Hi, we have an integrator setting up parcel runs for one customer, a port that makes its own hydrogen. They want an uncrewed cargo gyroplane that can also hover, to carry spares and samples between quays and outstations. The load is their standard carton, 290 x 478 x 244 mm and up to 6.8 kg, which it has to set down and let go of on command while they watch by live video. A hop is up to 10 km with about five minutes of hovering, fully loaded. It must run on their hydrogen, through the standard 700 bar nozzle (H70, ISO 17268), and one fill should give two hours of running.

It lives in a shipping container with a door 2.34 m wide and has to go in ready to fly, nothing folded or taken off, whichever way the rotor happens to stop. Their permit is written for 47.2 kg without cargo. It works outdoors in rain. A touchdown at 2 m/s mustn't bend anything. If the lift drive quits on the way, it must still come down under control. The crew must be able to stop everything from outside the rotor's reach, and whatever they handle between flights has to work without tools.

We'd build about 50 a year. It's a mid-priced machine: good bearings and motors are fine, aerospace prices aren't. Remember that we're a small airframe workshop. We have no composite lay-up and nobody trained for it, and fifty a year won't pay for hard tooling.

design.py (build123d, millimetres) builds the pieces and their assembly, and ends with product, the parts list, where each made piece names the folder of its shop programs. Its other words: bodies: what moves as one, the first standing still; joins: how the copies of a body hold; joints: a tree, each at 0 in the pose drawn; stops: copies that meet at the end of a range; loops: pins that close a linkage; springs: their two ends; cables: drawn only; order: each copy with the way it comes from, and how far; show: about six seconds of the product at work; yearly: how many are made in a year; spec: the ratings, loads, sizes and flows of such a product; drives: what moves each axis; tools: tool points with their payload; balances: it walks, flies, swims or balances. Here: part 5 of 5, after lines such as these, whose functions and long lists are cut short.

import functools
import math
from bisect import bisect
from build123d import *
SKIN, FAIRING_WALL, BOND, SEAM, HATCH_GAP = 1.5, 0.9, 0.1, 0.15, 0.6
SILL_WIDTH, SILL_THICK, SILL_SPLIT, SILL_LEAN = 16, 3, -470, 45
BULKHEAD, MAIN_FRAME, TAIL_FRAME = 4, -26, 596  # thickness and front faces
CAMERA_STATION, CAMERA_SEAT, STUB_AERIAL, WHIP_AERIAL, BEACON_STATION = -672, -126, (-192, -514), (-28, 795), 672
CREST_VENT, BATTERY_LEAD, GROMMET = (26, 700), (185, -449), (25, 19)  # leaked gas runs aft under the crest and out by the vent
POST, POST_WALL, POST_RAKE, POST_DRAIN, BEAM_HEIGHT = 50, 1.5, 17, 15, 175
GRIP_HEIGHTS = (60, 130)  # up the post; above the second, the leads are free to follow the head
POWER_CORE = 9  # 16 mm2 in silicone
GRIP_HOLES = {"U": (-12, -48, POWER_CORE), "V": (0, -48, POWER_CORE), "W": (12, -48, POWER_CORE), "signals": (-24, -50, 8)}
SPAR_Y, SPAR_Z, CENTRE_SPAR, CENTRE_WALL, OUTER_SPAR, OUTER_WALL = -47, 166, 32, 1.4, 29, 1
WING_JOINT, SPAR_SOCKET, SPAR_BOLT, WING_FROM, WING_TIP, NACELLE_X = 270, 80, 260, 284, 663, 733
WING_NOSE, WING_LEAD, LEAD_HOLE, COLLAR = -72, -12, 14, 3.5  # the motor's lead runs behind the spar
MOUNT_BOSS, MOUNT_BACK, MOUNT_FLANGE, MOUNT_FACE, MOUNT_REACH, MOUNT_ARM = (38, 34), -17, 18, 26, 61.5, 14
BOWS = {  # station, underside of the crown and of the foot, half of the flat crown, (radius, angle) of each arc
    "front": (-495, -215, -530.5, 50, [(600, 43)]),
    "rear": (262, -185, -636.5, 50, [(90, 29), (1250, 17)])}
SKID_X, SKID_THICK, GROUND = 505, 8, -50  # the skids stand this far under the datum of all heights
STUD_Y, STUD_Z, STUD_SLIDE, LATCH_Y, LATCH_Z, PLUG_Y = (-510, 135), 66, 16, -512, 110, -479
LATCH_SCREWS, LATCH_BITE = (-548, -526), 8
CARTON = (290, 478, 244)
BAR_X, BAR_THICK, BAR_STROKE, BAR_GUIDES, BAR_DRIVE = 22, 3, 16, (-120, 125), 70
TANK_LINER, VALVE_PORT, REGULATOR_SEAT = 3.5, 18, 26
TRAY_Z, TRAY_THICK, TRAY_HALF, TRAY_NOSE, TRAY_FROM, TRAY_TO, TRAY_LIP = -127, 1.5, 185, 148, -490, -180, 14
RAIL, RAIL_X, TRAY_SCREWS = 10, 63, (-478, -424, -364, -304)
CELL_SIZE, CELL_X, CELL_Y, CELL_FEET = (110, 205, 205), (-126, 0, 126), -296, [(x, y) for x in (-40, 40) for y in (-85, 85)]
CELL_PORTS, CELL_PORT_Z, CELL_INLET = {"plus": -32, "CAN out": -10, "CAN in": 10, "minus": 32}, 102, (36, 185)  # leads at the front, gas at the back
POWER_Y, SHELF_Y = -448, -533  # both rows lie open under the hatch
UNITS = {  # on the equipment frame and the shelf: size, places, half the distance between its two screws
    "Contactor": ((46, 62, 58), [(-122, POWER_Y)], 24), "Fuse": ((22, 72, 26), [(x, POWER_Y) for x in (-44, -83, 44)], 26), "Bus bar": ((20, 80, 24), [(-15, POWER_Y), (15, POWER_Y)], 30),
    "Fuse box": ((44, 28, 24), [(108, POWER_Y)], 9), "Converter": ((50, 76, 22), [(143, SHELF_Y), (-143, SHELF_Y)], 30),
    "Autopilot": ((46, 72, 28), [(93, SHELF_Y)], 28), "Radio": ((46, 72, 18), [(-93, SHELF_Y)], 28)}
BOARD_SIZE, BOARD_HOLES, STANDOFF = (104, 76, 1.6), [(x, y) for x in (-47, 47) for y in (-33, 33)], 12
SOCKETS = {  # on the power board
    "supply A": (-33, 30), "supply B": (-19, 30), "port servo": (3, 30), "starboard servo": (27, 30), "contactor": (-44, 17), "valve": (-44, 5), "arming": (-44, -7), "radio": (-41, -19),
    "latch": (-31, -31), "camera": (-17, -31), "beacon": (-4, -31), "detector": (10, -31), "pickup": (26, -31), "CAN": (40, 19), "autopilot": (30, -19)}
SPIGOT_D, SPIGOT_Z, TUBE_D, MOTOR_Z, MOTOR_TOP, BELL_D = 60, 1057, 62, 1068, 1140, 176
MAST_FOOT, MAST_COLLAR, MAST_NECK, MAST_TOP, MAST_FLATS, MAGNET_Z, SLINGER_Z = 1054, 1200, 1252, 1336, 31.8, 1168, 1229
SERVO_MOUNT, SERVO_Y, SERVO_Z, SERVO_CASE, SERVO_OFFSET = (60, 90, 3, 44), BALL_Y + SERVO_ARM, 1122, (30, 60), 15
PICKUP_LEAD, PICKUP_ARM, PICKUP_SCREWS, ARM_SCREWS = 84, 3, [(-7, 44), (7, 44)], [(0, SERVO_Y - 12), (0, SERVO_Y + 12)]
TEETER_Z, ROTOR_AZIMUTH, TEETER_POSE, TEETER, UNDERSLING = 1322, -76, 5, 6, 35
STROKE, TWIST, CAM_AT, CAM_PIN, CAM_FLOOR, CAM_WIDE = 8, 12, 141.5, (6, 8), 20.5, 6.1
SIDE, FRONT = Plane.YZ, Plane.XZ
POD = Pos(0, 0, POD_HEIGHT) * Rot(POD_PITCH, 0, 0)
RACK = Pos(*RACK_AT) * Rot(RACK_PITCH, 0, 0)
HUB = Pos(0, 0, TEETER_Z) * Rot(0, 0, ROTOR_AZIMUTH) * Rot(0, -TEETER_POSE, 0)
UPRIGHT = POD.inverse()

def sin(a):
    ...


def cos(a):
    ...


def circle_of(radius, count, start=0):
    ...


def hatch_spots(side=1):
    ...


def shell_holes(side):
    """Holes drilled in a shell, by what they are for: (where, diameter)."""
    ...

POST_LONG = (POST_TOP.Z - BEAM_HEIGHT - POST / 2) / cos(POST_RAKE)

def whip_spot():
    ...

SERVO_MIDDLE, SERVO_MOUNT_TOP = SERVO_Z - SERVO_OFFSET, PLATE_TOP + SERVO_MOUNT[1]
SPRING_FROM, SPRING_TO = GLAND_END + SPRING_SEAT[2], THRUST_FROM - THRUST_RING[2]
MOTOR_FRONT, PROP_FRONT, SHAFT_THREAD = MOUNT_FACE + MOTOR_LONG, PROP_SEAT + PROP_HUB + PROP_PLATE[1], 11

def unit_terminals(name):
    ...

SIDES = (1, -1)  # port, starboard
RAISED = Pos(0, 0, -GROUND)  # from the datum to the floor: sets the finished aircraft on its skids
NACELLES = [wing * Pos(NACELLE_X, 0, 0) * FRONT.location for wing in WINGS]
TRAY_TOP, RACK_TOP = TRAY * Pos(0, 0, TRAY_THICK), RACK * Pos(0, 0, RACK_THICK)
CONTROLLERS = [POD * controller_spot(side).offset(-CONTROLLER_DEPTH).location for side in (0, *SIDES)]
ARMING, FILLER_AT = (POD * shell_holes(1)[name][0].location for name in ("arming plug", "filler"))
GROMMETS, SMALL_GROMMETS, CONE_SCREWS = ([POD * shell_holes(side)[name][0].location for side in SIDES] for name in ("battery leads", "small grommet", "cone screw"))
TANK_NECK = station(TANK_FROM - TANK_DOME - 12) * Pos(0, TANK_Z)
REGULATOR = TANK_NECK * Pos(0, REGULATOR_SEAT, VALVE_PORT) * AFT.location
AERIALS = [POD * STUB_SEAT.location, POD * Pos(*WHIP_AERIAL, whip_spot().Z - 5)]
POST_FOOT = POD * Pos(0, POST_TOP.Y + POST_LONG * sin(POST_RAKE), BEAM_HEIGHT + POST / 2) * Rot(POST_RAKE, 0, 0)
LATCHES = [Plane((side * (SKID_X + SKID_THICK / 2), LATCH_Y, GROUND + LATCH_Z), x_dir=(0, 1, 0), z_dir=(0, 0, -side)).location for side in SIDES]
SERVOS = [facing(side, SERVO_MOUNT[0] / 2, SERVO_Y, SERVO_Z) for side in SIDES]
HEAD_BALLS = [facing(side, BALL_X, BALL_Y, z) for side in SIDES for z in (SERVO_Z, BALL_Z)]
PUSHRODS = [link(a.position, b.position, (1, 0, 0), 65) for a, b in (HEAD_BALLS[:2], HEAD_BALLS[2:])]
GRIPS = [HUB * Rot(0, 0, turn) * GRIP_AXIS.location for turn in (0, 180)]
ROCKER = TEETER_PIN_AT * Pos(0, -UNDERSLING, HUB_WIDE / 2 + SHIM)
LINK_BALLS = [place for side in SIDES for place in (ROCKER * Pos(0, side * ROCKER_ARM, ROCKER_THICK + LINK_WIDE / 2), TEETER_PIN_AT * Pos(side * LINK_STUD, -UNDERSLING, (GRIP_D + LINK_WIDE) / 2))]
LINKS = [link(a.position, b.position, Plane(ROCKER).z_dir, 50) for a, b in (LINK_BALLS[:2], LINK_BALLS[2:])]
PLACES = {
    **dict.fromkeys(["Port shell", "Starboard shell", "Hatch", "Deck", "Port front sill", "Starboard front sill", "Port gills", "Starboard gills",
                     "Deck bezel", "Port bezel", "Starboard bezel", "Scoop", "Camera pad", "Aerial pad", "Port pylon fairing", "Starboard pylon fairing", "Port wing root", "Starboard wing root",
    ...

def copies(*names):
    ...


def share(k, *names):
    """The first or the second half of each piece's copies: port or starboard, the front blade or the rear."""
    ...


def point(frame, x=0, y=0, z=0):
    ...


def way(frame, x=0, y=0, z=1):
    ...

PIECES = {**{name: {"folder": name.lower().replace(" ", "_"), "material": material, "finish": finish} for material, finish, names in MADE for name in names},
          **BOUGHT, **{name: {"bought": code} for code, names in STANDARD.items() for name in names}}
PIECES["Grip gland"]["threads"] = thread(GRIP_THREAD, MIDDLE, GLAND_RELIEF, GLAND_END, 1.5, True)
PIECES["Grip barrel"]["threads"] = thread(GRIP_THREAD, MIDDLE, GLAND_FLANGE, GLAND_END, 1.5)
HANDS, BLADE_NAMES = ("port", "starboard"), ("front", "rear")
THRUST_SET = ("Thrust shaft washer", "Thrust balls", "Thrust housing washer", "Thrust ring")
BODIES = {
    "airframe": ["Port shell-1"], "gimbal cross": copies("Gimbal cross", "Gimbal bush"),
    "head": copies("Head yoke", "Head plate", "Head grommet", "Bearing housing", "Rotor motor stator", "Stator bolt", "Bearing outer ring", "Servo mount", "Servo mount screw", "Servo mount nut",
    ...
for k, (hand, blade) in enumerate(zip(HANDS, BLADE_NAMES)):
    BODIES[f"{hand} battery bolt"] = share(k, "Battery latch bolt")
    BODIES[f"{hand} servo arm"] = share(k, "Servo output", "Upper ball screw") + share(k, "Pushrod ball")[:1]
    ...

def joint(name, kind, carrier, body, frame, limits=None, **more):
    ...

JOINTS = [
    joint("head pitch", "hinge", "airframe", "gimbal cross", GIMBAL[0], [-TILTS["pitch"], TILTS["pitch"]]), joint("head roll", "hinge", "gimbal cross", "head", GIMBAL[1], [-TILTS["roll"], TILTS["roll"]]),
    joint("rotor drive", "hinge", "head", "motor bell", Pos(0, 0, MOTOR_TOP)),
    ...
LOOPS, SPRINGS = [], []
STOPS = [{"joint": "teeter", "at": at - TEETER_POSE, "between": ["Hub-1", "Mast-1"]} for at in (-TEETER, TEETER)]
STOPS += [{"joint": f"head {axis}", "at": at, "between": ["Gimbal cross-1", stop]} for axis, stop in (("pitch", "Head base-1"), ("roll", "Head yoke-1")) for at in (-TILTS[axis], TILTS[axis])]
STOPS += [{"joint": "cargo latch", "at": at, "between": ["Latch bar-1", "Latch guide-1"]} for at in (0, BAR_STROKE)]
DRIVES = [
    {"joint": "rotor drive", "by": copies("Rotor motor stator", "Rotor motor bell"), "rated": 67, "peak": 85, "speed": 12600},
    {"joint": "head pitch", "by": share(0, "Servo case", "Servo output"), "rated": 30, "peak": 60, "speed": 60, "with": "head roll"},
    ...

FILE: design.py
for k, (hand, blade) in enumerate(zip(HANDS, BLADE_NAMES)):
    JOINTS += [joint(f"{hand} servo", "hinge", "head", f"{hand} servo arm", SERVOS[k], [-65, 65]),
               joint(f"{hand} pushrod", "ball", f"{hand} servo arm", f"{hand} pushrod", PUSHRODS[k][0][0], {"tilt": [-20, 20], "lean": [-65, 65], "turn": [-20, 20]}),
               joint(f"{hand} propeller", "hinge", "airframe", f"{hand} propeller", NACELLES[k] * Pos(0, 0, MOTOR_FRONT)),
               # The blade's pull opens the grip, and its spring shuts it.
               joint(f"{blade} blade pitch", "screw", "hub", f"{blade} grip", GRIPS[k] * Pos(0, 0, CAM_AT), [0, TWIST], pitch=360 * STROKE / TWIST, holds_by="load"),
               joint(f"{blade} link", "ball", "rocker", f"{blade} link", LINKS[k][0][0], {"tilt": [-45, 45], "lean": [-20, 20], "turn": [-20, 20]}),
               joint(f"{hand} battery latch", "slide", "airframe", f"{hand} battery bolt", LATCHES[k] * FRONT.location, [0, LATCH_BITE + 1], holds_by=share(k, "Battery latch bolt", "Battery latch"))]
    LOOPS += [{"between": [f"{hand} pushrod", "airframe"], "type": "ball", "at": point(RAISED * HEAD_BALLS[2 * k + 1]), "axis": [1, 0, 0]},
              {"between": [f"{blade} link", f"{blade} grip"], "type": "ball", "at": point(RAISED * LINK_BALLS[2 * k + 1]), "axis": way(ROCKER)}]
    SPRINGS += [{"copy": f"Grip spring-{k + 1}", "from": [f"{blade} grip", point(RAISED * GRIPS[k], z=SPRING_FROM)], "to": ["hub", point(RAISED * GRIPS[k], z=SPRING_TO)]}]
    STOPS += [{"joint": f"{blade} blade pitch", "at": at, "between": share(k, stop, "Spindle")} for at, stop in ((0, "Grip barrel"), (TWIST, "Grip gland"))]
    DRIVES += [{"joint": f"{hand} propeller", "by": share(k, "Propeller motor stator", "Propeller motor rotor"), "rated": 4, "peak": 8, "speed": 36000}]


def joined(how, these, those):
    """Each of these with its one of those, or with the only one."""
    return [[a, those[k * len(those) // len(these)], how] for k, a in enumerate(these)]


SHELLS, SILLS = copies("Port shell", "Starboard shell"), copies("Port front sill", "Port rear sill", "Starboard front sill", "Starboard rear sill")
SILL_OF_INSERT = [SILLS[2 * k + (p.origin.Y > SILL_SPLIT)] for k in (0, 1) for p in hatch_spots()]
BATTERY_CAPS = [f"Battery {end}-{k}" for k in (1, 2) for end in ("nose", "tail")]
CASES, TIPS, DECK_STRIPS = (copies(f"Port {piece}", f"Starboard {piece}") for piece in ("battery case", "tail tip", "deck strip"))
BOW_STRIPS = [f"{end} bow {layer} strip-1" for end in ("Front", "Rear") for layer in ("upper", "lower")]
# Glue is two-part epoxy. The glands, and all screws in metal but those of the plastic covers, have a lock nut or thread locker.
JOINS = [
    *joined("weld", copies("Pylon plate", "Pylon post"), ["Pylon beam-1"]), ["Pylon flange-1", "Pylon post-1", "weld"],  # TIG
    *[[piece, shell, "glue"] for shell in SHELLS for piece in copies("Nose frame", "Main frame", "Rear frame", "Tail frame", "Deck", "Scoop", "Camera pad", "Front saddle", "Rear saddle",
                                                                    "Front rack pad", "Rear rack pad", "Tail cone", "Beacon")],
    *[[strip, shell, "glue"] for shell in SHELLS for strip in copies("Keel strip", "Crest strip")], *joined("glue", DECK_STRIPS, SHELLS), *joined("glue", DECK_STRIPS, ["Deck-1"]),
    *joined("glue", copies("Wing socket"), copies("Port wing root", "Starboard wing root")), *joined("glue", copies("Wing plug"), copies("Wing")),
    [*SHELLS, "glue"], *joined("glue", SILLS, SHELLS), *joined("glue", copies("Main frame", "Rear frame", "Tail frame", "Deck bezel", "Port pylon fairing", "Starboard pylon fairing"), ["Deck-1"]),
    *[[f"{hand.title()} {piece}-1", shell, "glue"] for hand, shell in zip(HANDS, SHELLS) for piece in ("gills", "bezel", "wing root")],
    ["Port pylon fairing-1", "Starboard pylon fairing-1", "glue"], ["Aerial pad-1", SHELLS[1], "glue"], *joined("glue", copies("Aerial socket"), copies("Aerial pad", "Tail cone")),
    *joined("glue", copies("Rail"), ["Main frame-1"]), *joined("glue", copies("Rail"), ["Nose frame-1"]),
    ["Hydrogen detector-1", "Main frame-1", "glue"], *joined("glue", copies("Cable grip"), ["Pylon post-1"]),
    *joined("glue", copies("Wing"), copies("Outer spar")), *joined("glue", copies("Spar plug"), copies("Outer spar")), *joined("glue", copies("Tail rib") + TIPS, ["Tail spar-1"]),
    *joined("glue", copies("Left fin skin"), copies("Right fin skin")), *joined("glue", TIPS, ["Right fin skin-1", "Left fin skin-2"]),
    *joined("glue", copies("Left fin skin"), copies("Fin rib")), *joined("glue", copies("Right fin skin"), copies("Fin rib")),
    *[[piece, skin, "glue"] for skin in copies("Tail skin") for piece in copies("Tail rib", "Tail cone") + TIPS],
    *joined("glue", BOW_STRIPS, copies("Front bow", "Rear bow")),  # toughened epoxy on etched and primed faces; the bolts clamp crown and feet
    *joined("glue", BATTERY_CAPS, CASES), *joined("glue", copies("Battery pack"), CASES), *joined("glue", copies("Tip weight"), copies("Blade")), *joined("glue", copies("Blade"), copies("Blade cuff")),
    *joined("glue", copies("Mast magnet", "Impeller"), ["Mast-1"]), ["Clutch hub key-1", "Clutch hub-1", "glue"], ["Tank band-1", "Hydrogen tank-1", "clamp"],
    *joined("press", copies("Battery plug"), copies("Battery pack")),  # pushed in by hand and held by its contacts
    *joined("tie", copies("Cargo strap"), ["Carton-1"]),  # drawn tight by a buckle
    ["Head grommet-1", "Head plate-1", "snap"], *joined("snap", copies("Grommet"), SHELLS), *joined("snap", copies("Small grommet"), SHELLS),
    # The inserts are knurled and melted in
    *joined("press", copies("Hatch insert"), SILL_OF_INSERT), *joined("press", copies("Stud insert"), BATTERY_CAPS),
    *joined("press", copies("Rack insert"), copies("Front rack pad", "Rear rack pad")),
    *joined("press", copies("Wing insert"), copies("Port wing root", "Starboard wing root")),
    # Press fits in metal, with retaining compound
    *joined("press", copies("Gimbal bush"), ["Gimbal cross-1"]), *joined("press", copies("Bearing outer ring"), ["Bearing housing-1"]), ["Freewheel outer ring-1", "Clutch hub-1", "press"],
    *joined("press", copies("Bearing inner ring", "Freewheel inner ring", "Teeter bush"), ["Mast-1"]), *joined("press", copies("Spindle dowel"), ["Hub-1"]),
    *joined("press", copies("Inner grip bush"), copies("Grip gland")), *joined("press", copies("Outer grip bush"), copies("Grip barrel")), *joined("press", copies("Cam pin"), copies("Grip barrel")),
    *joined("press", copies("Thrust shaft washer"), copies("Spindle"))]


def put(what, direction=None, travel=40, **more):
    what = [what] if isinstance(what, str) else what
    return [{"put": what, **({"from": direction, "travel": travel} if direction else {}), **more}]


def fit(what, travel=40, axis=(0, 0, 1)):
    """Steps for copies that go in along an axis of their own."""
    steps = {}
    for copy in copies(what) if isinstance(what, str) else what:
        name, number = copy.rsplit("-", 1)
        steps.setdefault((name, *way(PLACES[name][int(number) - 1], *axis)), []).append(copy)
    return [{"put": these, "from": list(key[1:]), "travel": travel} for key, these in steps.items()]


def group(name, steps, direction=None, travel=40, **more):
    return [{"group": name, "steps": steps}] + put("@" + name, direction, travel, **more)


UP, DOWN, BACK = [0, 0, 1], [0, 0, -1], (0, 0, -1)
POD_UP, POD_DOWN, AHEAD, ASTERN = way(POD), way(POD, z=-1), way(POD, y=-1, z=0), way(POD, y=1, z=0)
OUTWARD = [[1, 0, 0], [-1, 0, 0]]


def with_inserts(piece, inserts, direction, travel=40, depth=15):
    return group(piece.lower() + " with inserts", put(piece) + fit(inserts, depth), direction, travel)


def shell_steps(k):
    hand, inward = HANDS[k].title(), OUTWARD[1 - k]
    steps = put(SHELLS[k]) + put(f"{hand} bezel-1", way(CONTROLLERS[k + 1], z=-1)) + fit(share(k, "Grommet", "Small grommet"), 10) + put(DECK_STRIPS[k], POD_DOWN, 15)
    for sill in SILLS[2 * k:2 * k + 2]:
        steps += with_inserts(sill, [c for c, s in zip(copies("Hatch insert"), SILL_OF_INSERT) if s == sill], way(POD, inward[0], 0, -0.6), 25)
    steps += put(f"{hand} gills-1", inward)
    if k == 0:
        steps += put(copies("Arming socket", "Arming plug"), way(ARMING)) + fit("Filler") + fit(copies("Arming plug nut", "Filler nut"), 30, BACK)
        steps += put("Keel strip-1", POD_UP, 15) + put("Crest strip-1", POD_DOWN, 15) + put("Tail frame-1", inward, 120) + group("tail", TAIL_UNIT, inward, 120)
    return group(f"{HANDS[k]} side", steps, OUTWARD[k], 320)


def wing_steps(k):
    steps = put(share(k, "Outer spar")) + put(share(k, "Spar plug"), OUTWARD[1 - k], 90) + put(share(k, "Wing"), OUTWARD[k], 500) + put(share(k, "Wing plug"), OUTWARD[1 - k], 20)
    steps += put(share(k, "Motor mount"), OUTWARD[k], 60) + fit(share(k, "Mount bolt"), 45)
    steps += put(share(k, "Propeller motor stator", "Propeller motor rotor"), AHEAD) + fit(share(k, "Motor screw"), 20) + put(share(k, "Cowl"), ASTERN, 130) + fit(share(k, "Cowl screw"), 15)
    steps += put(f"{HANDS[k].title()} propeller-1", AHEAD) + fit(share(k, "Propeller plate", "Propeller screw", "Spinner nut"))
    root = with_inserts(f"{HANDS[k].title()} wing root-1", share(k, "Wing insert"), OUTWARD[k], 160, 60) + put(share(k, "Wing socket"), OUTWARD[k])
    return root + group(f"{HANDS[k]} wing", steps, OUTWARD[k], 100) + fit(share(k, "Wing bolt"), 50)


def fin_steps(k):
    steps = put(share(k, "Fin rib")) + put(share(k, "Left fin skin"), OUTWARD[0]) + put(share(k, "Right fin skin"), OUTWARD[1])
    return put(TIPS[k], OUTWARD[k]) + group(f"{HANDS[k]} fin", steps, OUTWARD[k])


def link_steps(k, rod, kind, direction):
    steps = put(share(k, rod))
    for nut, end, ball in zip(*(share(k, f"{kind} {piece}") for piece in ("nut", "end", "ball"))):
        steps += fit([nut], 20, BACK) + put([end, ball], fit([end])[0]["from"], 15)
    return group(f"{kind.lower()} {k + 1} with its ends", steps, direction, 20)


def bow_steps(end):
    steps = put(f"{end} bow lower strip-1") + put(f"{end} bow-1", POD_UP, 60) + put(f"{end} bow upper strip-1", POD_UP, 60)
    return group(f"{end.lower()} legs", steps, POD_DOWN)


def battery_steps(k):
    nose, tail = BATTERY_CAPS[2 * k:2 * k + 2]
    inserts, studs, washers = (share(k, name) for name in ("Stud insert", "Battery stud", "Stud washer"))
    steps = put(CASES[k]) + put(share(k, "Battery pack"), [0, 1, 0], 700) + with_inserts(nose, inserts[:1], [0, -1, 0]) + with_inserts(tail, inserts[1:], [0, 1, 0]) + fit(washers + studs, 25)
    hung = group(f"{HANDS[k]} battery", steps, path=[[0, -STUD_SLIDE, 0], [40 * SIDES[k], 0, 0]])
    return hung + put(share(k, "Battery latch", "Battery latch bolt"), OUTWARD[1 - k], 25) + fit(share(k, "Latch screw")) + fit(share(k, "Battery plug"), 25, BACK)


def grip_steps(k):
    out, inward, name = way(GRIPS[k]), way(GRIPS[k], z=-1), BLADE_NAMES[k]
    steps = put(share(k, "Spindle")) + [step for copy in share(k, *THRUST_SET, "Grip spring") for step in put(copy, inward, 120)] + put(share(k, "Spring seat"), inward, 50)
    steps += group(f"{name} gland", put(share(k, "Grip gland")) + put(share(k, "Inner grip bush"), inward, 20), inward, 50)
    steps += group(f"{name} barrel", put(share(k, "Grip barrel")) + put(share(k, "Outer grip bush"), inward, 160), out, 160) + fit(share(k, "Cam pin"), 15)
    steps += put(share(k, "Blade cuff"), out) + fit(share(k, "Cuff bolt", "Cuff nut"), 65)
    steps += group(f"{name} blade", put(share(k, "Blade")) + fit(share(k, "Tip weight"), 55), out, 90) + fit(share(k, "Blade bolt"))
    return group(f"{name} arm", steps, out, 30) + fit(share(k, "Spindle dowel"), 60)


PYLON = put("Pylon beam-1") + put("Pylon plate-1", AHEAD) + put("Pylon plate-2", ASTERN) + put("Pylon post-1", POD_UP) + put("Pylon flange-1", UP) + fit("Cable grip", 40, (0, -1, 0))
# Later the tank comes out by the hatch, nose up, once the equipment frame is out.
CORE = (put("Main frame-1", AHEAD) + put("Rear frame-1", ASTERN) + fit(copies("Pylon washer", "Pylon bolt"), 25) + put(copies("Pylon nut")[:4], path=[way(POD, 0, 20, 0), way(POD, 0, 0, -300)]) + fit(copies("Pylon nut")[4:], 20) + put("Hydrogen detector-1", AHEAD)
        + put(copies("Spar clamp")[:2], AHEAD) + put("Centre spar-1", AHEAD) + put(copies("Spar clamp")[2:], AHEAD) + fit("Clamp bolt", 70) + fit(copies("Clamp washer", "Clamp nut"), 20)
        + put(copies("Tank band", "Tank ring"), POD_DOWN, 300) + fit(copies("Band washer", "Band bolt", "Band nut"), 20) + put("Hydrogen tank-1", AHEAD, 520) + fit(copies("Gas valve", "Tank regulator"), 20)
        + put(copies("Rail"), AHEAD, 20) + put("Nose frame-1", POD_DOWN) + put("Gear beam-1", AHEAD) + put("Gear beam-2", ASTERN) + fit("Beam screw", 20))
TAIL_UNIT = (put("Tail spar-1") + [step for k in (2, 1, 3, 4) for step in put(f"Tail rib-{k}", OUTWARD[k < 3], 560)] + put("Tail skin-1", POD_UP) + put("Tail skin-2", POD_DOWN)
             + put("Tail cone-1", OUTWARD[0], 640) + fin_steps(0) + fin_steps(1) + fit(["Aerial socket-2", "Whip aerial-1"], 15, BACK))
RACK_UNIT = (put("Rack-1") + fit("Latch bar") + fit(copies("Guide washer", "Latch guide"), 15) + put(copies("Latch actuator case", "Latch actuator rod"), way(RACK))
             + fit(copies("Actuator screw", "Latch bar screw"), 15))
EQUIPMENT = put("Equipment frame-1") + fit(copies("Fuel cell", *[name for name, (_, places, _) in UNITS.items() if places[0][1] == POWER_Y], "Unit screw"), 20)
AVIONICS = put("Avionics shelf-1") + fit(copies("Converter", "Autopilot", "Radio", "Shelf unit screw", "Standoff", "Standoff screw", "Power board", "Board screw"), 20)
MAST_UNIT = (put("Mast-1") + fit(copies("Mast magnet", "Mast key"), 10)
             + group("clutch", put("Clutch hub-1") + put(copies("Freewheel inner ring", "Freewheel outer ring"), DOWN, 20) + put("Clutch hub key-1", UP, 20), DOWN, 110) + put("Clutch spacer-1", DOWN, 90))
HEAD_UNIT = (put("Bearing housing-1") + put(share(0, "Bearing inner ring", "Bearing outer ring"), DOWN, 30) + put("Bearing sleeve-1", UP, 60) + put(share(1, "Bearing inner ring", "Bearing outer ring"), UP, 20)
             + put(copies("Rotor motor stator", "Rotor motor bell"), UP, 80) + group("mast with clutch", MAST_UNIT, UP, 100) + put("Mast nut-1", DOWN, 15) + fit("Bell screw", 20)
             + group("servo unit", put("Head plate-1") + fit(copies("Head grommet", "Servo mount", "Servo mount screw", "Servo mount nut"), 15)
                     + [step for k in (0, 1) for step in put(share(k, "Servo case", "Servo output"), OUTWARD[k])] + fit("Servo screw", 10), DOWN, 110)
             + put("Head yoke-1", DOWN, 20) + fit("Stator bolt", 30) + put("Pickup arm-1", [0, 1, 0]) + fit("Pickup arm screw", 10) + put("Rotor pickup-1", [0, 1, 0]) + fit("Pickup screw", 10)
             + group("cross", put("Gimbal cross-1") + fit("Gimbal bush", 15), DOWN) + fit(share(1, "Gimbal pin", "Gimbal washer", "Gimbal nut"), 85)
             + put("Head base-1", DOWN) + fit(share(0, "Gimbal pin", "Gimbal washer", "Gimbal nut"), 85)
             + [step for k in (0, 1) for step in link_steps(k, "Pushrod", "Pushrod", OUTWARD[k])]
             + fit(copies("Upper ball screw", "Lower ball screw"), 30))
ROTOR_UNIT = (put("Hub-1") + grip_steps(0) + grip_steps(1) + fit(copies("Rocker washer", "Rocker", "Rocker pin", "Rocker bob", "Bob screw", "Balance weight", "Balance screw"), 25)
              + [step for k in (0, 1) for step in link_steps(k, "Link rod", "Link", way(ROCKER))]
              + fit(copies("Rocker screw", "Grip stud"), 20))
THROUGH_HATCH = [way(POD, 0, *move) for move in ((0, 14), (-156, 14), (0, 137), (-120, 0), (0, 200))]
ORDER = (
    PYLON + CORE + shell_steps(0) + shell_steps(1)
    + group("deck panel", put("Deck-1") + put("Deck bezel-1", way(CONTROLLERS[0], z=-1)), way(POD, 0, -sin(POST_RAKE), cos(POST_RAKE)), 340)
    + fit("Cone screw", 15) + fit("Motor controller", 42) + fit("Controller screw", 35)
    + put("Port pylon fairing-1", OUTWARD[0], 120) + put("Starboard pylon fairing-1", OUTWARD[1], 120) + put("Beacon-1", POD_UP)
    + put(copies("Scoop", "Camera pad", "Aerial pad"), POD_DOWN) + fit(["Aerial socket-1", "Stub aerial-1"], 15, BACK)
    + [step for k, end in enumerate(("Front", "Rear")) for step in put(f"{end} saddle-1", POD_DOWN) + with_inserts(f"{end} rack pad-1", share(k, "Rack insert"), POD_DOWN)]
    + put(copies("Gear spacer"), POD_DOWN, 50) + bow_steps("Front") + bow_steps("Rear") + fit("Bow bolt", 75) + fit(copies("Port skid", "Starboard skid", "Skid screw", "Skid nut"))
    + group("rack unit", RACK_UNIT, way(RACK, z=-1)) + fit("Rack screw", 15) + wing_steps(0) + wing_steps(1)
    + group("equipment", EQUIPMENT, path=THROUGH_HATCH) + fit("Frame screw", 20) + group("avionics", AVIONICS, POD_UP, 240) + fit("Shelf screw", 20)
    + put("Hood-1", path=[way(POD, 0, -210, 0), way(POD, 0, 0, 120)]) + fit("Hood screw", 15)
    + group("head unit", HEAD_UNIT, UP) + fit("Head bolt", 20) + put("Port head fairing-1", OUTWARD[0], 110) + put("Starboard head fairing-1", OUTWARD[1], 110) + fit("Fairing screw", 20)
    + put("Impeller-1", UP, 150) + put("Head lid-1", UP, 150) + fit("Lid screw", 20) + put("Slinger-1", UP, 120) + fit("Slinger screw", 10) + fit(copies("Teeter bush", "Teeter shim"), 15)
    + group("rotor", ROTOR_UNIT, way(HUB), 100) + fit("Teeter pin", 80) + fit(copies("Teeter washer", "Teeter nut"), 20)
    + put(copies("Camera base", "Camera fork", "Camera ball"), POD_DOWN) + fit("Camera screw", 20) + put("Hatch-1", way(POD, 0, -0.5, 1), 100) + fit("Hatch screw", 15)
    + battery_steps(0) + battery_steps(1)
    + group("load", put("Carton-1") + put(copies("Cargo strap"), in_place="tied"), way(RACK, z=-1), 12, aside={c: way(RACK, 0, BAR_STROKE, 0) for c in BODIES["latch"]}))


def lead(d, colour, *corners):
    """A cable round these corners of the pod, in bends of four diameters; a corner on another body is (body, point)."""
    bodies = [c[0] if isinstance(c[0], str) else "airframe" for c in corners]
    points = [Vector(c[1]) if isinstance(c[0], str) else Vector(point(POD, *c)) for c in corners]
    ways = [(b - a).normalized() for a, b in zip(points, points[1:])]
    runs = [0] + [4 * d * math.tan(math.radians(a.get_angle(b)) / 2) for a, b in zip(ways, ways[1:])] + [0]
    through = [(bodies[0], points[0], ways[0])]
    for k in range(1, len(ways)):
        run = runs[k] * min(1, *(0.97 * (points[k] - points[j]).length / (runs[k] + runs[j]) for j in (k - 1, k + 1)))
        through += [(bodies[k], points[k] - ways[k - 1] * run, ways[k - 1]), (bodies[k], points[k] + ways[k] * run, ways[k])]
    through.append((bodies[-1], points[-1], ways[-1]))
    return {"d": d, "finish": f"{colour} rubber", "through": [[body, [round(v, 2) for v in p - Vector(0, 0, GROUND)], [round(v, 4) for v in w]] for body, p, w in through]}


def rising(x, y, z, rise):
    return [(x, y, z), (x, y, z + rise)]


def terminal(name, copy, k, rise):
    """A unit's terminal, and the corner above it."""
    (x, y), (across, along) = UNITS[name][1][copy], unit_terminals(name)[k]
    return rising(x + across, y + along, TRAY_Z + TRAY_THICK + UNITS[name][0][2], rise)


def socket(name, rise):
    return rising(SOCKETS[name][0], SHELF_Y + SOCKETS[name][1], TRAY_Z + TRAY_THICK + STANDOFF + BOARD_SIZE[2], rise)


def in_pod(frame, *points):
    return [tuple(point(UPRIGHT * frame, *p)) for p in points]


def controller(k, x, y, reach):
    """The corner behind a controller, and its terminal."""
    return in_pod(CONTROLLERS[k], (x, y, -20 - reach), (x, y, -20))


def between_cells(side, z):
    return [(side * RAIL_X, CELL_Y - 116, z), (side * RAIL_X, CELL_Y + 112, z)]


def cell_port(k, name, reach):
    """A terminal on a cell's front, and the corner ahead of it."""
    return [(CELL_X[k] + CELL_PORTS[name], CELL_Y - CELL_SIZE[1] / 2 - 5 - y, TRAY_Z + TRAY_THICK + CELL_PORT_Z) for y in (0, reach)]


def gas_hose(k):
    x, z, side = CELL_X[k] + CELL_INLET[0], TRAY_Z + TRAY_THICK + CELL_INLET[1], (-1, 1, 1)[k]
    (_, y, seat), = in_pod(REGULATOR, (0, 0, 0))
    return lead(4, "blue", (side * 15, y, seat + (20, 26, 14)[k]), (x, y, seat + (20, 26, 14)[k]), (x, y - 20, z), (x, CELL_Y + CELL_SIZE[1] / 2 + 5, z))


def battery_lead(k, pole):
    """Sleeved black, and tied under the front bow."""
    side, shift, (y, crown, _, flat, ((radius, _),)) = SIDES[k], 4.6 * pole, BOWS["front"]
    under_bow = [(side * (flat + (radius - 7) * sin(a)), y + shift, crown - radius + (radius - 7) * cos(a)) for a in (35, 28, 23)]
    end = terminal("Bus bar", pole < 0, k, 84 + 10 * (side == pole))
    return lead(POWER_CORE, "black", *in_pod(PLACES["Battery plug"][k], (14, shift, -17), (14, shift, -72)), *under_bow, (side * 246, y + 44 + shift, -252),
                *in_pod(GROMMETS[k], (shift, 0, 40), (shift, 0, -26)), (side * 170, BATTERY_LEAD[1] + shift, end[1][2]), *end[::-1])


def through_frame(lane, x, z):
    """Through the starboard gap between the cells at the height lane, up behind the hood and through the main frame."""
    return [between_cells(-1, lane)[0], (-RAIL_X, -140 + z, lane), (-74 + x, -110 + z, 165), (-74 + x, -70, 200 + z), (-74 + x, 0, 200 + z)]


def up_the_post(name, across=0, aft=0, top=POST_LONG + 8):
    x, y, _ = GRIP_HOLES[name]
    return in_pod(POST_FOOT, *[(x + across, y + aft, z) for z in (32, top)])


def phase_core(k):
    """From the upper grip to the motor it lies in one long bow, which has slack for the head's tilt and bends on 6 diameters at the least."""
    name, (across, up) = "UVW"[k], circle_of(5.3, 3, 210)[k]
    x = GRIP_HOLES[name][0]
    return lead(POWER_CORE, "black", *controller(0, 24 + x, 2, 68)[::-1], (74 + across, -66, 200 + up), (74 + across, 6, 200 + up), *up_the_post(name, top=GRIP_HEIGHTS[1] + 30),
                ("airframe", (x, -68, 960)), ("airframe", (x, -78, 1004)), ("head", (x, -66, 1048)), ("head", (x, -66, MOTOR_Z)))


def servo_lead(k):
    side = SIDES[k]
    return lead(4, "grey", *socket(f"{HANDS[k]} servo", 118 + 8 * k), *through_frame(6 + 8 * k, 3 * side, 4), *up_the_post("signals", 1.7 * side, 1),
                ("airframe", (-24 + 2 * side, -70 + 12 * side, 1014)), ("head", (side * 76, -40, 1028)), ("head", (side * 76, 30, 1034)), ("head", (side * 38, 70, 1044)),
                ("head", (side * 38, SERVO_Y, 1044)), ("head", (side * 38, SERVO_Y, SERVO_MIDDLE - SERVO_CASE[1] / 2)))


def propeller_leads(k):
    """To the socket in the wing's root, and from the wing's plug to the motor."""
    side = SIDES[k]
    return [lead(10.5, "black", *controller(k + 1, 43, 0, 44)[::-1], (side * 118, WING_LEAD + 2, SPAR_Z), (side * (WING_FROM - 28), WING_LEAD, SPAR_Z)),
            lead(10.5, "black", (side * (WING_FROM + 16), WING_LEAD, SPAR_Z), *in_pod(NACELLES[k], (-26, 0, SPAR_Y - WING_LEAD), (0, 38, -16), (0, 40, MOUNT_FACE)))]


def propeller_supply(k, pole):
    side, lane = SIDES[k], -46 + 6 * pole
    start = terminal("Fuse", k, 1, 100 + lane) if pole > 0 else terminal("Bus bar", 1, 3, 102 + lane)
    return lead(5.5, "red" if pole > 0 else "black", *start, between_cells(side, lane)[0], (side * RAIL_X, -165, lane), (side * 130, -125 - 8 * pole, -30), *controller(k + 1, -27 - 7 * pole, 0, 30))


# Rails; grey cables have two cores or more
# 100 V: two packs (a 125 A fuse inside each, 16 mm2) and three fuel cells (12 A each; 15 A fuses in the fuse box, whose link has a 60 A fuse) feed the plus and minus bus bars.
#   The contactor (35 mm2, 350 A) lies between the plus bar and all three motor controllers. All peaks together are 313 A: 36 from the cells and 139 from each pack.
# 12 V, 20 A: two converters with diode outputs, fed through the fuse box (5 A each) and joined on the power board.
#   Servos (3 A each, CAN, feedback built in), latch actuator (0.5 A, pulse input), camera (0.5 A), radio (0.7 A) and beacon (0.25 A): a fuse, a socket and a cable each. Video has its own lead to the radio.
#   Contactor coil and tank valve: a fuse of their own, then the arming plug, then a MOSFET each, switched by the autopilot.
#   The radio's stop output shuts both MOSFETs past the autopilot, from outside the rotor's disc; so does pulling the arming plug. Either stops all three motors and shuts the gas in the tank.
#   To switch off: stop or disarm, which starves the cells, and then pull the packs' plugs.
# 5 V, 1 A: regulator on the power board, for the autopilot and, behind a fuse, the rotor pickup and the hydrogen detector. CAN runs from the board to the cells and the controllers in turn.
CABLES = [
    *[battery_lead(k, pole) for k in (0, 1) for pole in SIDES],
    lead(12, "red", *terminal("Bus bar", 0, 2, 102), *terminal("Contactor", 0, 1, 68)[::-1]),
    *[lead(POWER_CORE, colour, *start, between_cells(side, -20)[0], (side * RAIL_X, -136, -20), (side * 44, -136, 110), *controller(0, side * 24, -14, 36))
      for colour, start, side in (("red", terminal("Contactor", 0, 0, 46), -1), ("black", terminal("Bus bar", 1, 4, 82), 1))],
    *[lead(5.5, "red", *terminal("Contactor", 0, 0, 34 - 8 * k), *terminal("Fuse", k, 0, 66 - 8 * k)[::-1]) for k in (0, 1)],
    *[propeller_supply(k, pole) for k in (0, 1) for pole in SIDES],
    lead(5.5, "red", *terminal("Bus bar", 0, 3, 34), *terminal("Fuse", 2, 1, 32)[::-1]), lead(5.5, "red", *terminal("Fuse", 2, 0, 26), *terminal("Fuse box", 0, 0, 28)[::-1]),

    *[lead(3, "red", *cell_port(k, "plus", 16), *terminal("Fuse box", 0, 3 + k, 60 - 5 * k)[::-1]) for k in range(3)],
    *[lead(3, "black", *cell_port(k, "minus", 20), *terminal("Bus bar", 1, 2, 44 + 5 * k)[::-1]) for k in range(3)],
    *[lead(3, "red", *terminal("Fuse box", 0, 2 - k, 36 + 8 * k), *terminal("Converter", k, 1, 38 + 8 * k)[::-1]) for k in (0, 1)],
    *[lead(3, "black", *terminal("Bus bar", 1, 2, 40 + 12 * k), *terminal("Converter", k, 1, 42 + 12 * k)[::-1]) for k in (0, 1)],
    *[lead(5, "red", *terminal("Converter", k, 0, 56), *socket("supply " + "BA"[k], 64)[::-1]) for k in (0, 1)],
    *[phase_core(k) for k in range(3)], *propeller_leads(0), *propeller_leads(1), servo_lead(0), servo_lead(1),
    lead(3, "grey", *socket("pickup", 134), *through_frame(22, -5, -2), *up_the_post("signals", 0, -2), ("airframe", (-28, -84, 1004)),
         ("head", (-70, -40, 1020)), ("head", (-70, 30, 1028)), ("head", (0, 66, 1042)), ("head", (0, PICKUP_LEAD, 1046)), ("head", (0, PICKUP_LEAD, 1072)),
         ("head", (18, 93, 1082)), ("head", (18, 93, MAGNET_Z)), ("head", (0, 70, MAGNET_Z)), ("head", (0, 50, MAGNET_Z))),
    lead(3, "grey", *socket("detector", 142), *through_frame(30, 0, -6)[:3], (-60, -64, 200), *in_pod(PLACES["Hydrogen detector"][0], (0, 0, 38), (0, 0, 14))),
    lead(4, "grey", *socket("beacon", 150), *through_frame(38, 5, -2), (-92, 222, 155), (-92, 290, 155), (0, TAIL_FRAME, 120), (9, BEACON_STATION, 130),
         tuple(shell_holes(1)["beacon lead"][0].offset(BOND).origin)),
    lead(4, "grey", *socket("contactor", 30), (-122, -496, -80), (-122, POWER_Y - 22, -80)),
    lead(4, "grey", *socket("valve", 50), (-RAIL_X, -470, -62), (-RAIL_X, -172, -62), *in_pod(TANK_NECK, (0, -76, VALVE_PORT), (0, -52, VALVE_PORT))),
    lead(4, "grey", *socket("arming", 80), *between_cells(1, -31), (146, -120, -34), (176, -60, -30), (176, 40, -30), *in_pod(ARMING, (0, 0, -42), (0, 0, -22))),
    lead(4, "grey", *socket("latch", 24), (RAIL_X, -500, -88), (RAIL_X, -70, -90), (30, -85, -150), *in_pod(SMALL_GROMMETS[0], (0, 0, 12)), *in_pod(RACK_TOP, (0, -62, 8), (0, -40, 8))),
    *[lead(d, "grey", *start, (x, -640, -70), (x, CAMERA_STATION, -90), (x, CAMERA_STATION, CAMERA_SEAT - 6)) for d, x, start in ((4, 1.6, socket("camera", 34)), (3, -2.1, terminal("Radio", 0, 0, 30)))],
    lead(4, "grey", *socket("radio", 36), *terminal("Radio", 0, 1, 32)[::-1]), lead(6, "grey", *socket("autopilot", 46), *terminal("Autopilot", 0, 0, 32)[::-1]),
    lead(3, "grey", *socket("CAN", 88), *cell_port(2, "CAN in", 24)[::-1]),
    *[lead(3, "grey", *cell_port(k + 1, "CAN out", 26), *cell_port(k, "CAN in", 26)[::-1]) for k in (1, 0)],
    lead(3, "grey", *cell_port(0, "CAN out", 34), (-RAIL_X, -437, -31), (-RAIL_X, -176, -31), (-140, -140, 20), *controller(2, -40, 24, 30)),
    *[lead(3, "grey", *controller(0, side * 12, 26, 24)[::-1], *controller(k + 1, -40, side * 24, 30)) for k, side in enumerate(SIDES)],
    lead(3, "black", *terminal("Radio", 0, 2, 24), *in_pod(AERIALS[0], (0, 0, 66), (0, 0, 10))),
    lead(3, "black", *terminal("Radio", 0, 3, 36), (-RAIL_X, -486, -72), (-RAIL_X, -176, -72), (-176, -70, -30), (-170, 20, -30), (-88, 222, 148), (-88, 290, 148), (-20, TAIL_FRAME, 80),
         (WHIP_AERIAL[0] + 6, 760, whip_spot().Z + 36), *rising(*WHIP_AERIAL, whip_spot().Z + 5, 28)[::-1]),
    lead(6, "grey", *in_pod(TANK_NECK, (-36, 0, VALVE_PORT), (-100, 0, VALVE_PORT)), (-150, -70, -60), *in_pod(SMALL_GROMMETS[1], (0, 0, -36), (0, 0, 3))),
    lead(6, "grey", *in_pod(TANK_NECK, (36, 0, VALVE_PORT), (110, 0, VALVE_PORT)), *in_pod(FILLER_AT, (0, 0, -70), (0, 0, -26))),
    *[gas_hose(k) for k in range(3)]]

product = {
    "name": "Gyro-helicopter", "yearly": 50, "balances": True,
    "pieces": PIECES, "bodies": BODIES, "joins": JOINS, "joints": JOINTS, "loops": LOOPS, "stops": STOPS, "springs": SPRINGS, "drives": DRIVES, "order": ORDER,
    "tools": [{"on": "Rack-1", "at": point(RAISED * RACK, z=-CARTON[2] / 2), "payload_kg": 6.8}],
    "cables": CABLES,
    "show": [{"move": {"rotor drive": 360, "camera tilt": 50}, "seconds": 1.2},
             {"move": {"rotor drive": 1080, "front blade pitch": TWIST, "teeter": -TEETER_POSE, "port propeller": 720, "starboard propeller": -720}, "seconds": 1.2, "steady": True},
             {"move": {"rotor drive": 1800, "head pitch": 8, "port propeller": 1800, "starboard propeller": -1800, "camera pan": 60}, "seconds": 1.2, "steady": True},
             {"move": {"rotor drive": 2520, "head pitch": 0, "head roll": -4, "port propeller": 2880, "starboard propeller": -2880, "cargo latch": BAR_STROKE}, "seconds": 1.2, "steady": True},
             {"move": {"freewheel": 720, "front blade pitch": 0, "head roll": 0, "port propeller": 3960, "starboard propeller": -3960, "camera pan": 0, "cargo drop": 11}, "seconds": 1.4}],
    "spec": {"grams": 47200}}
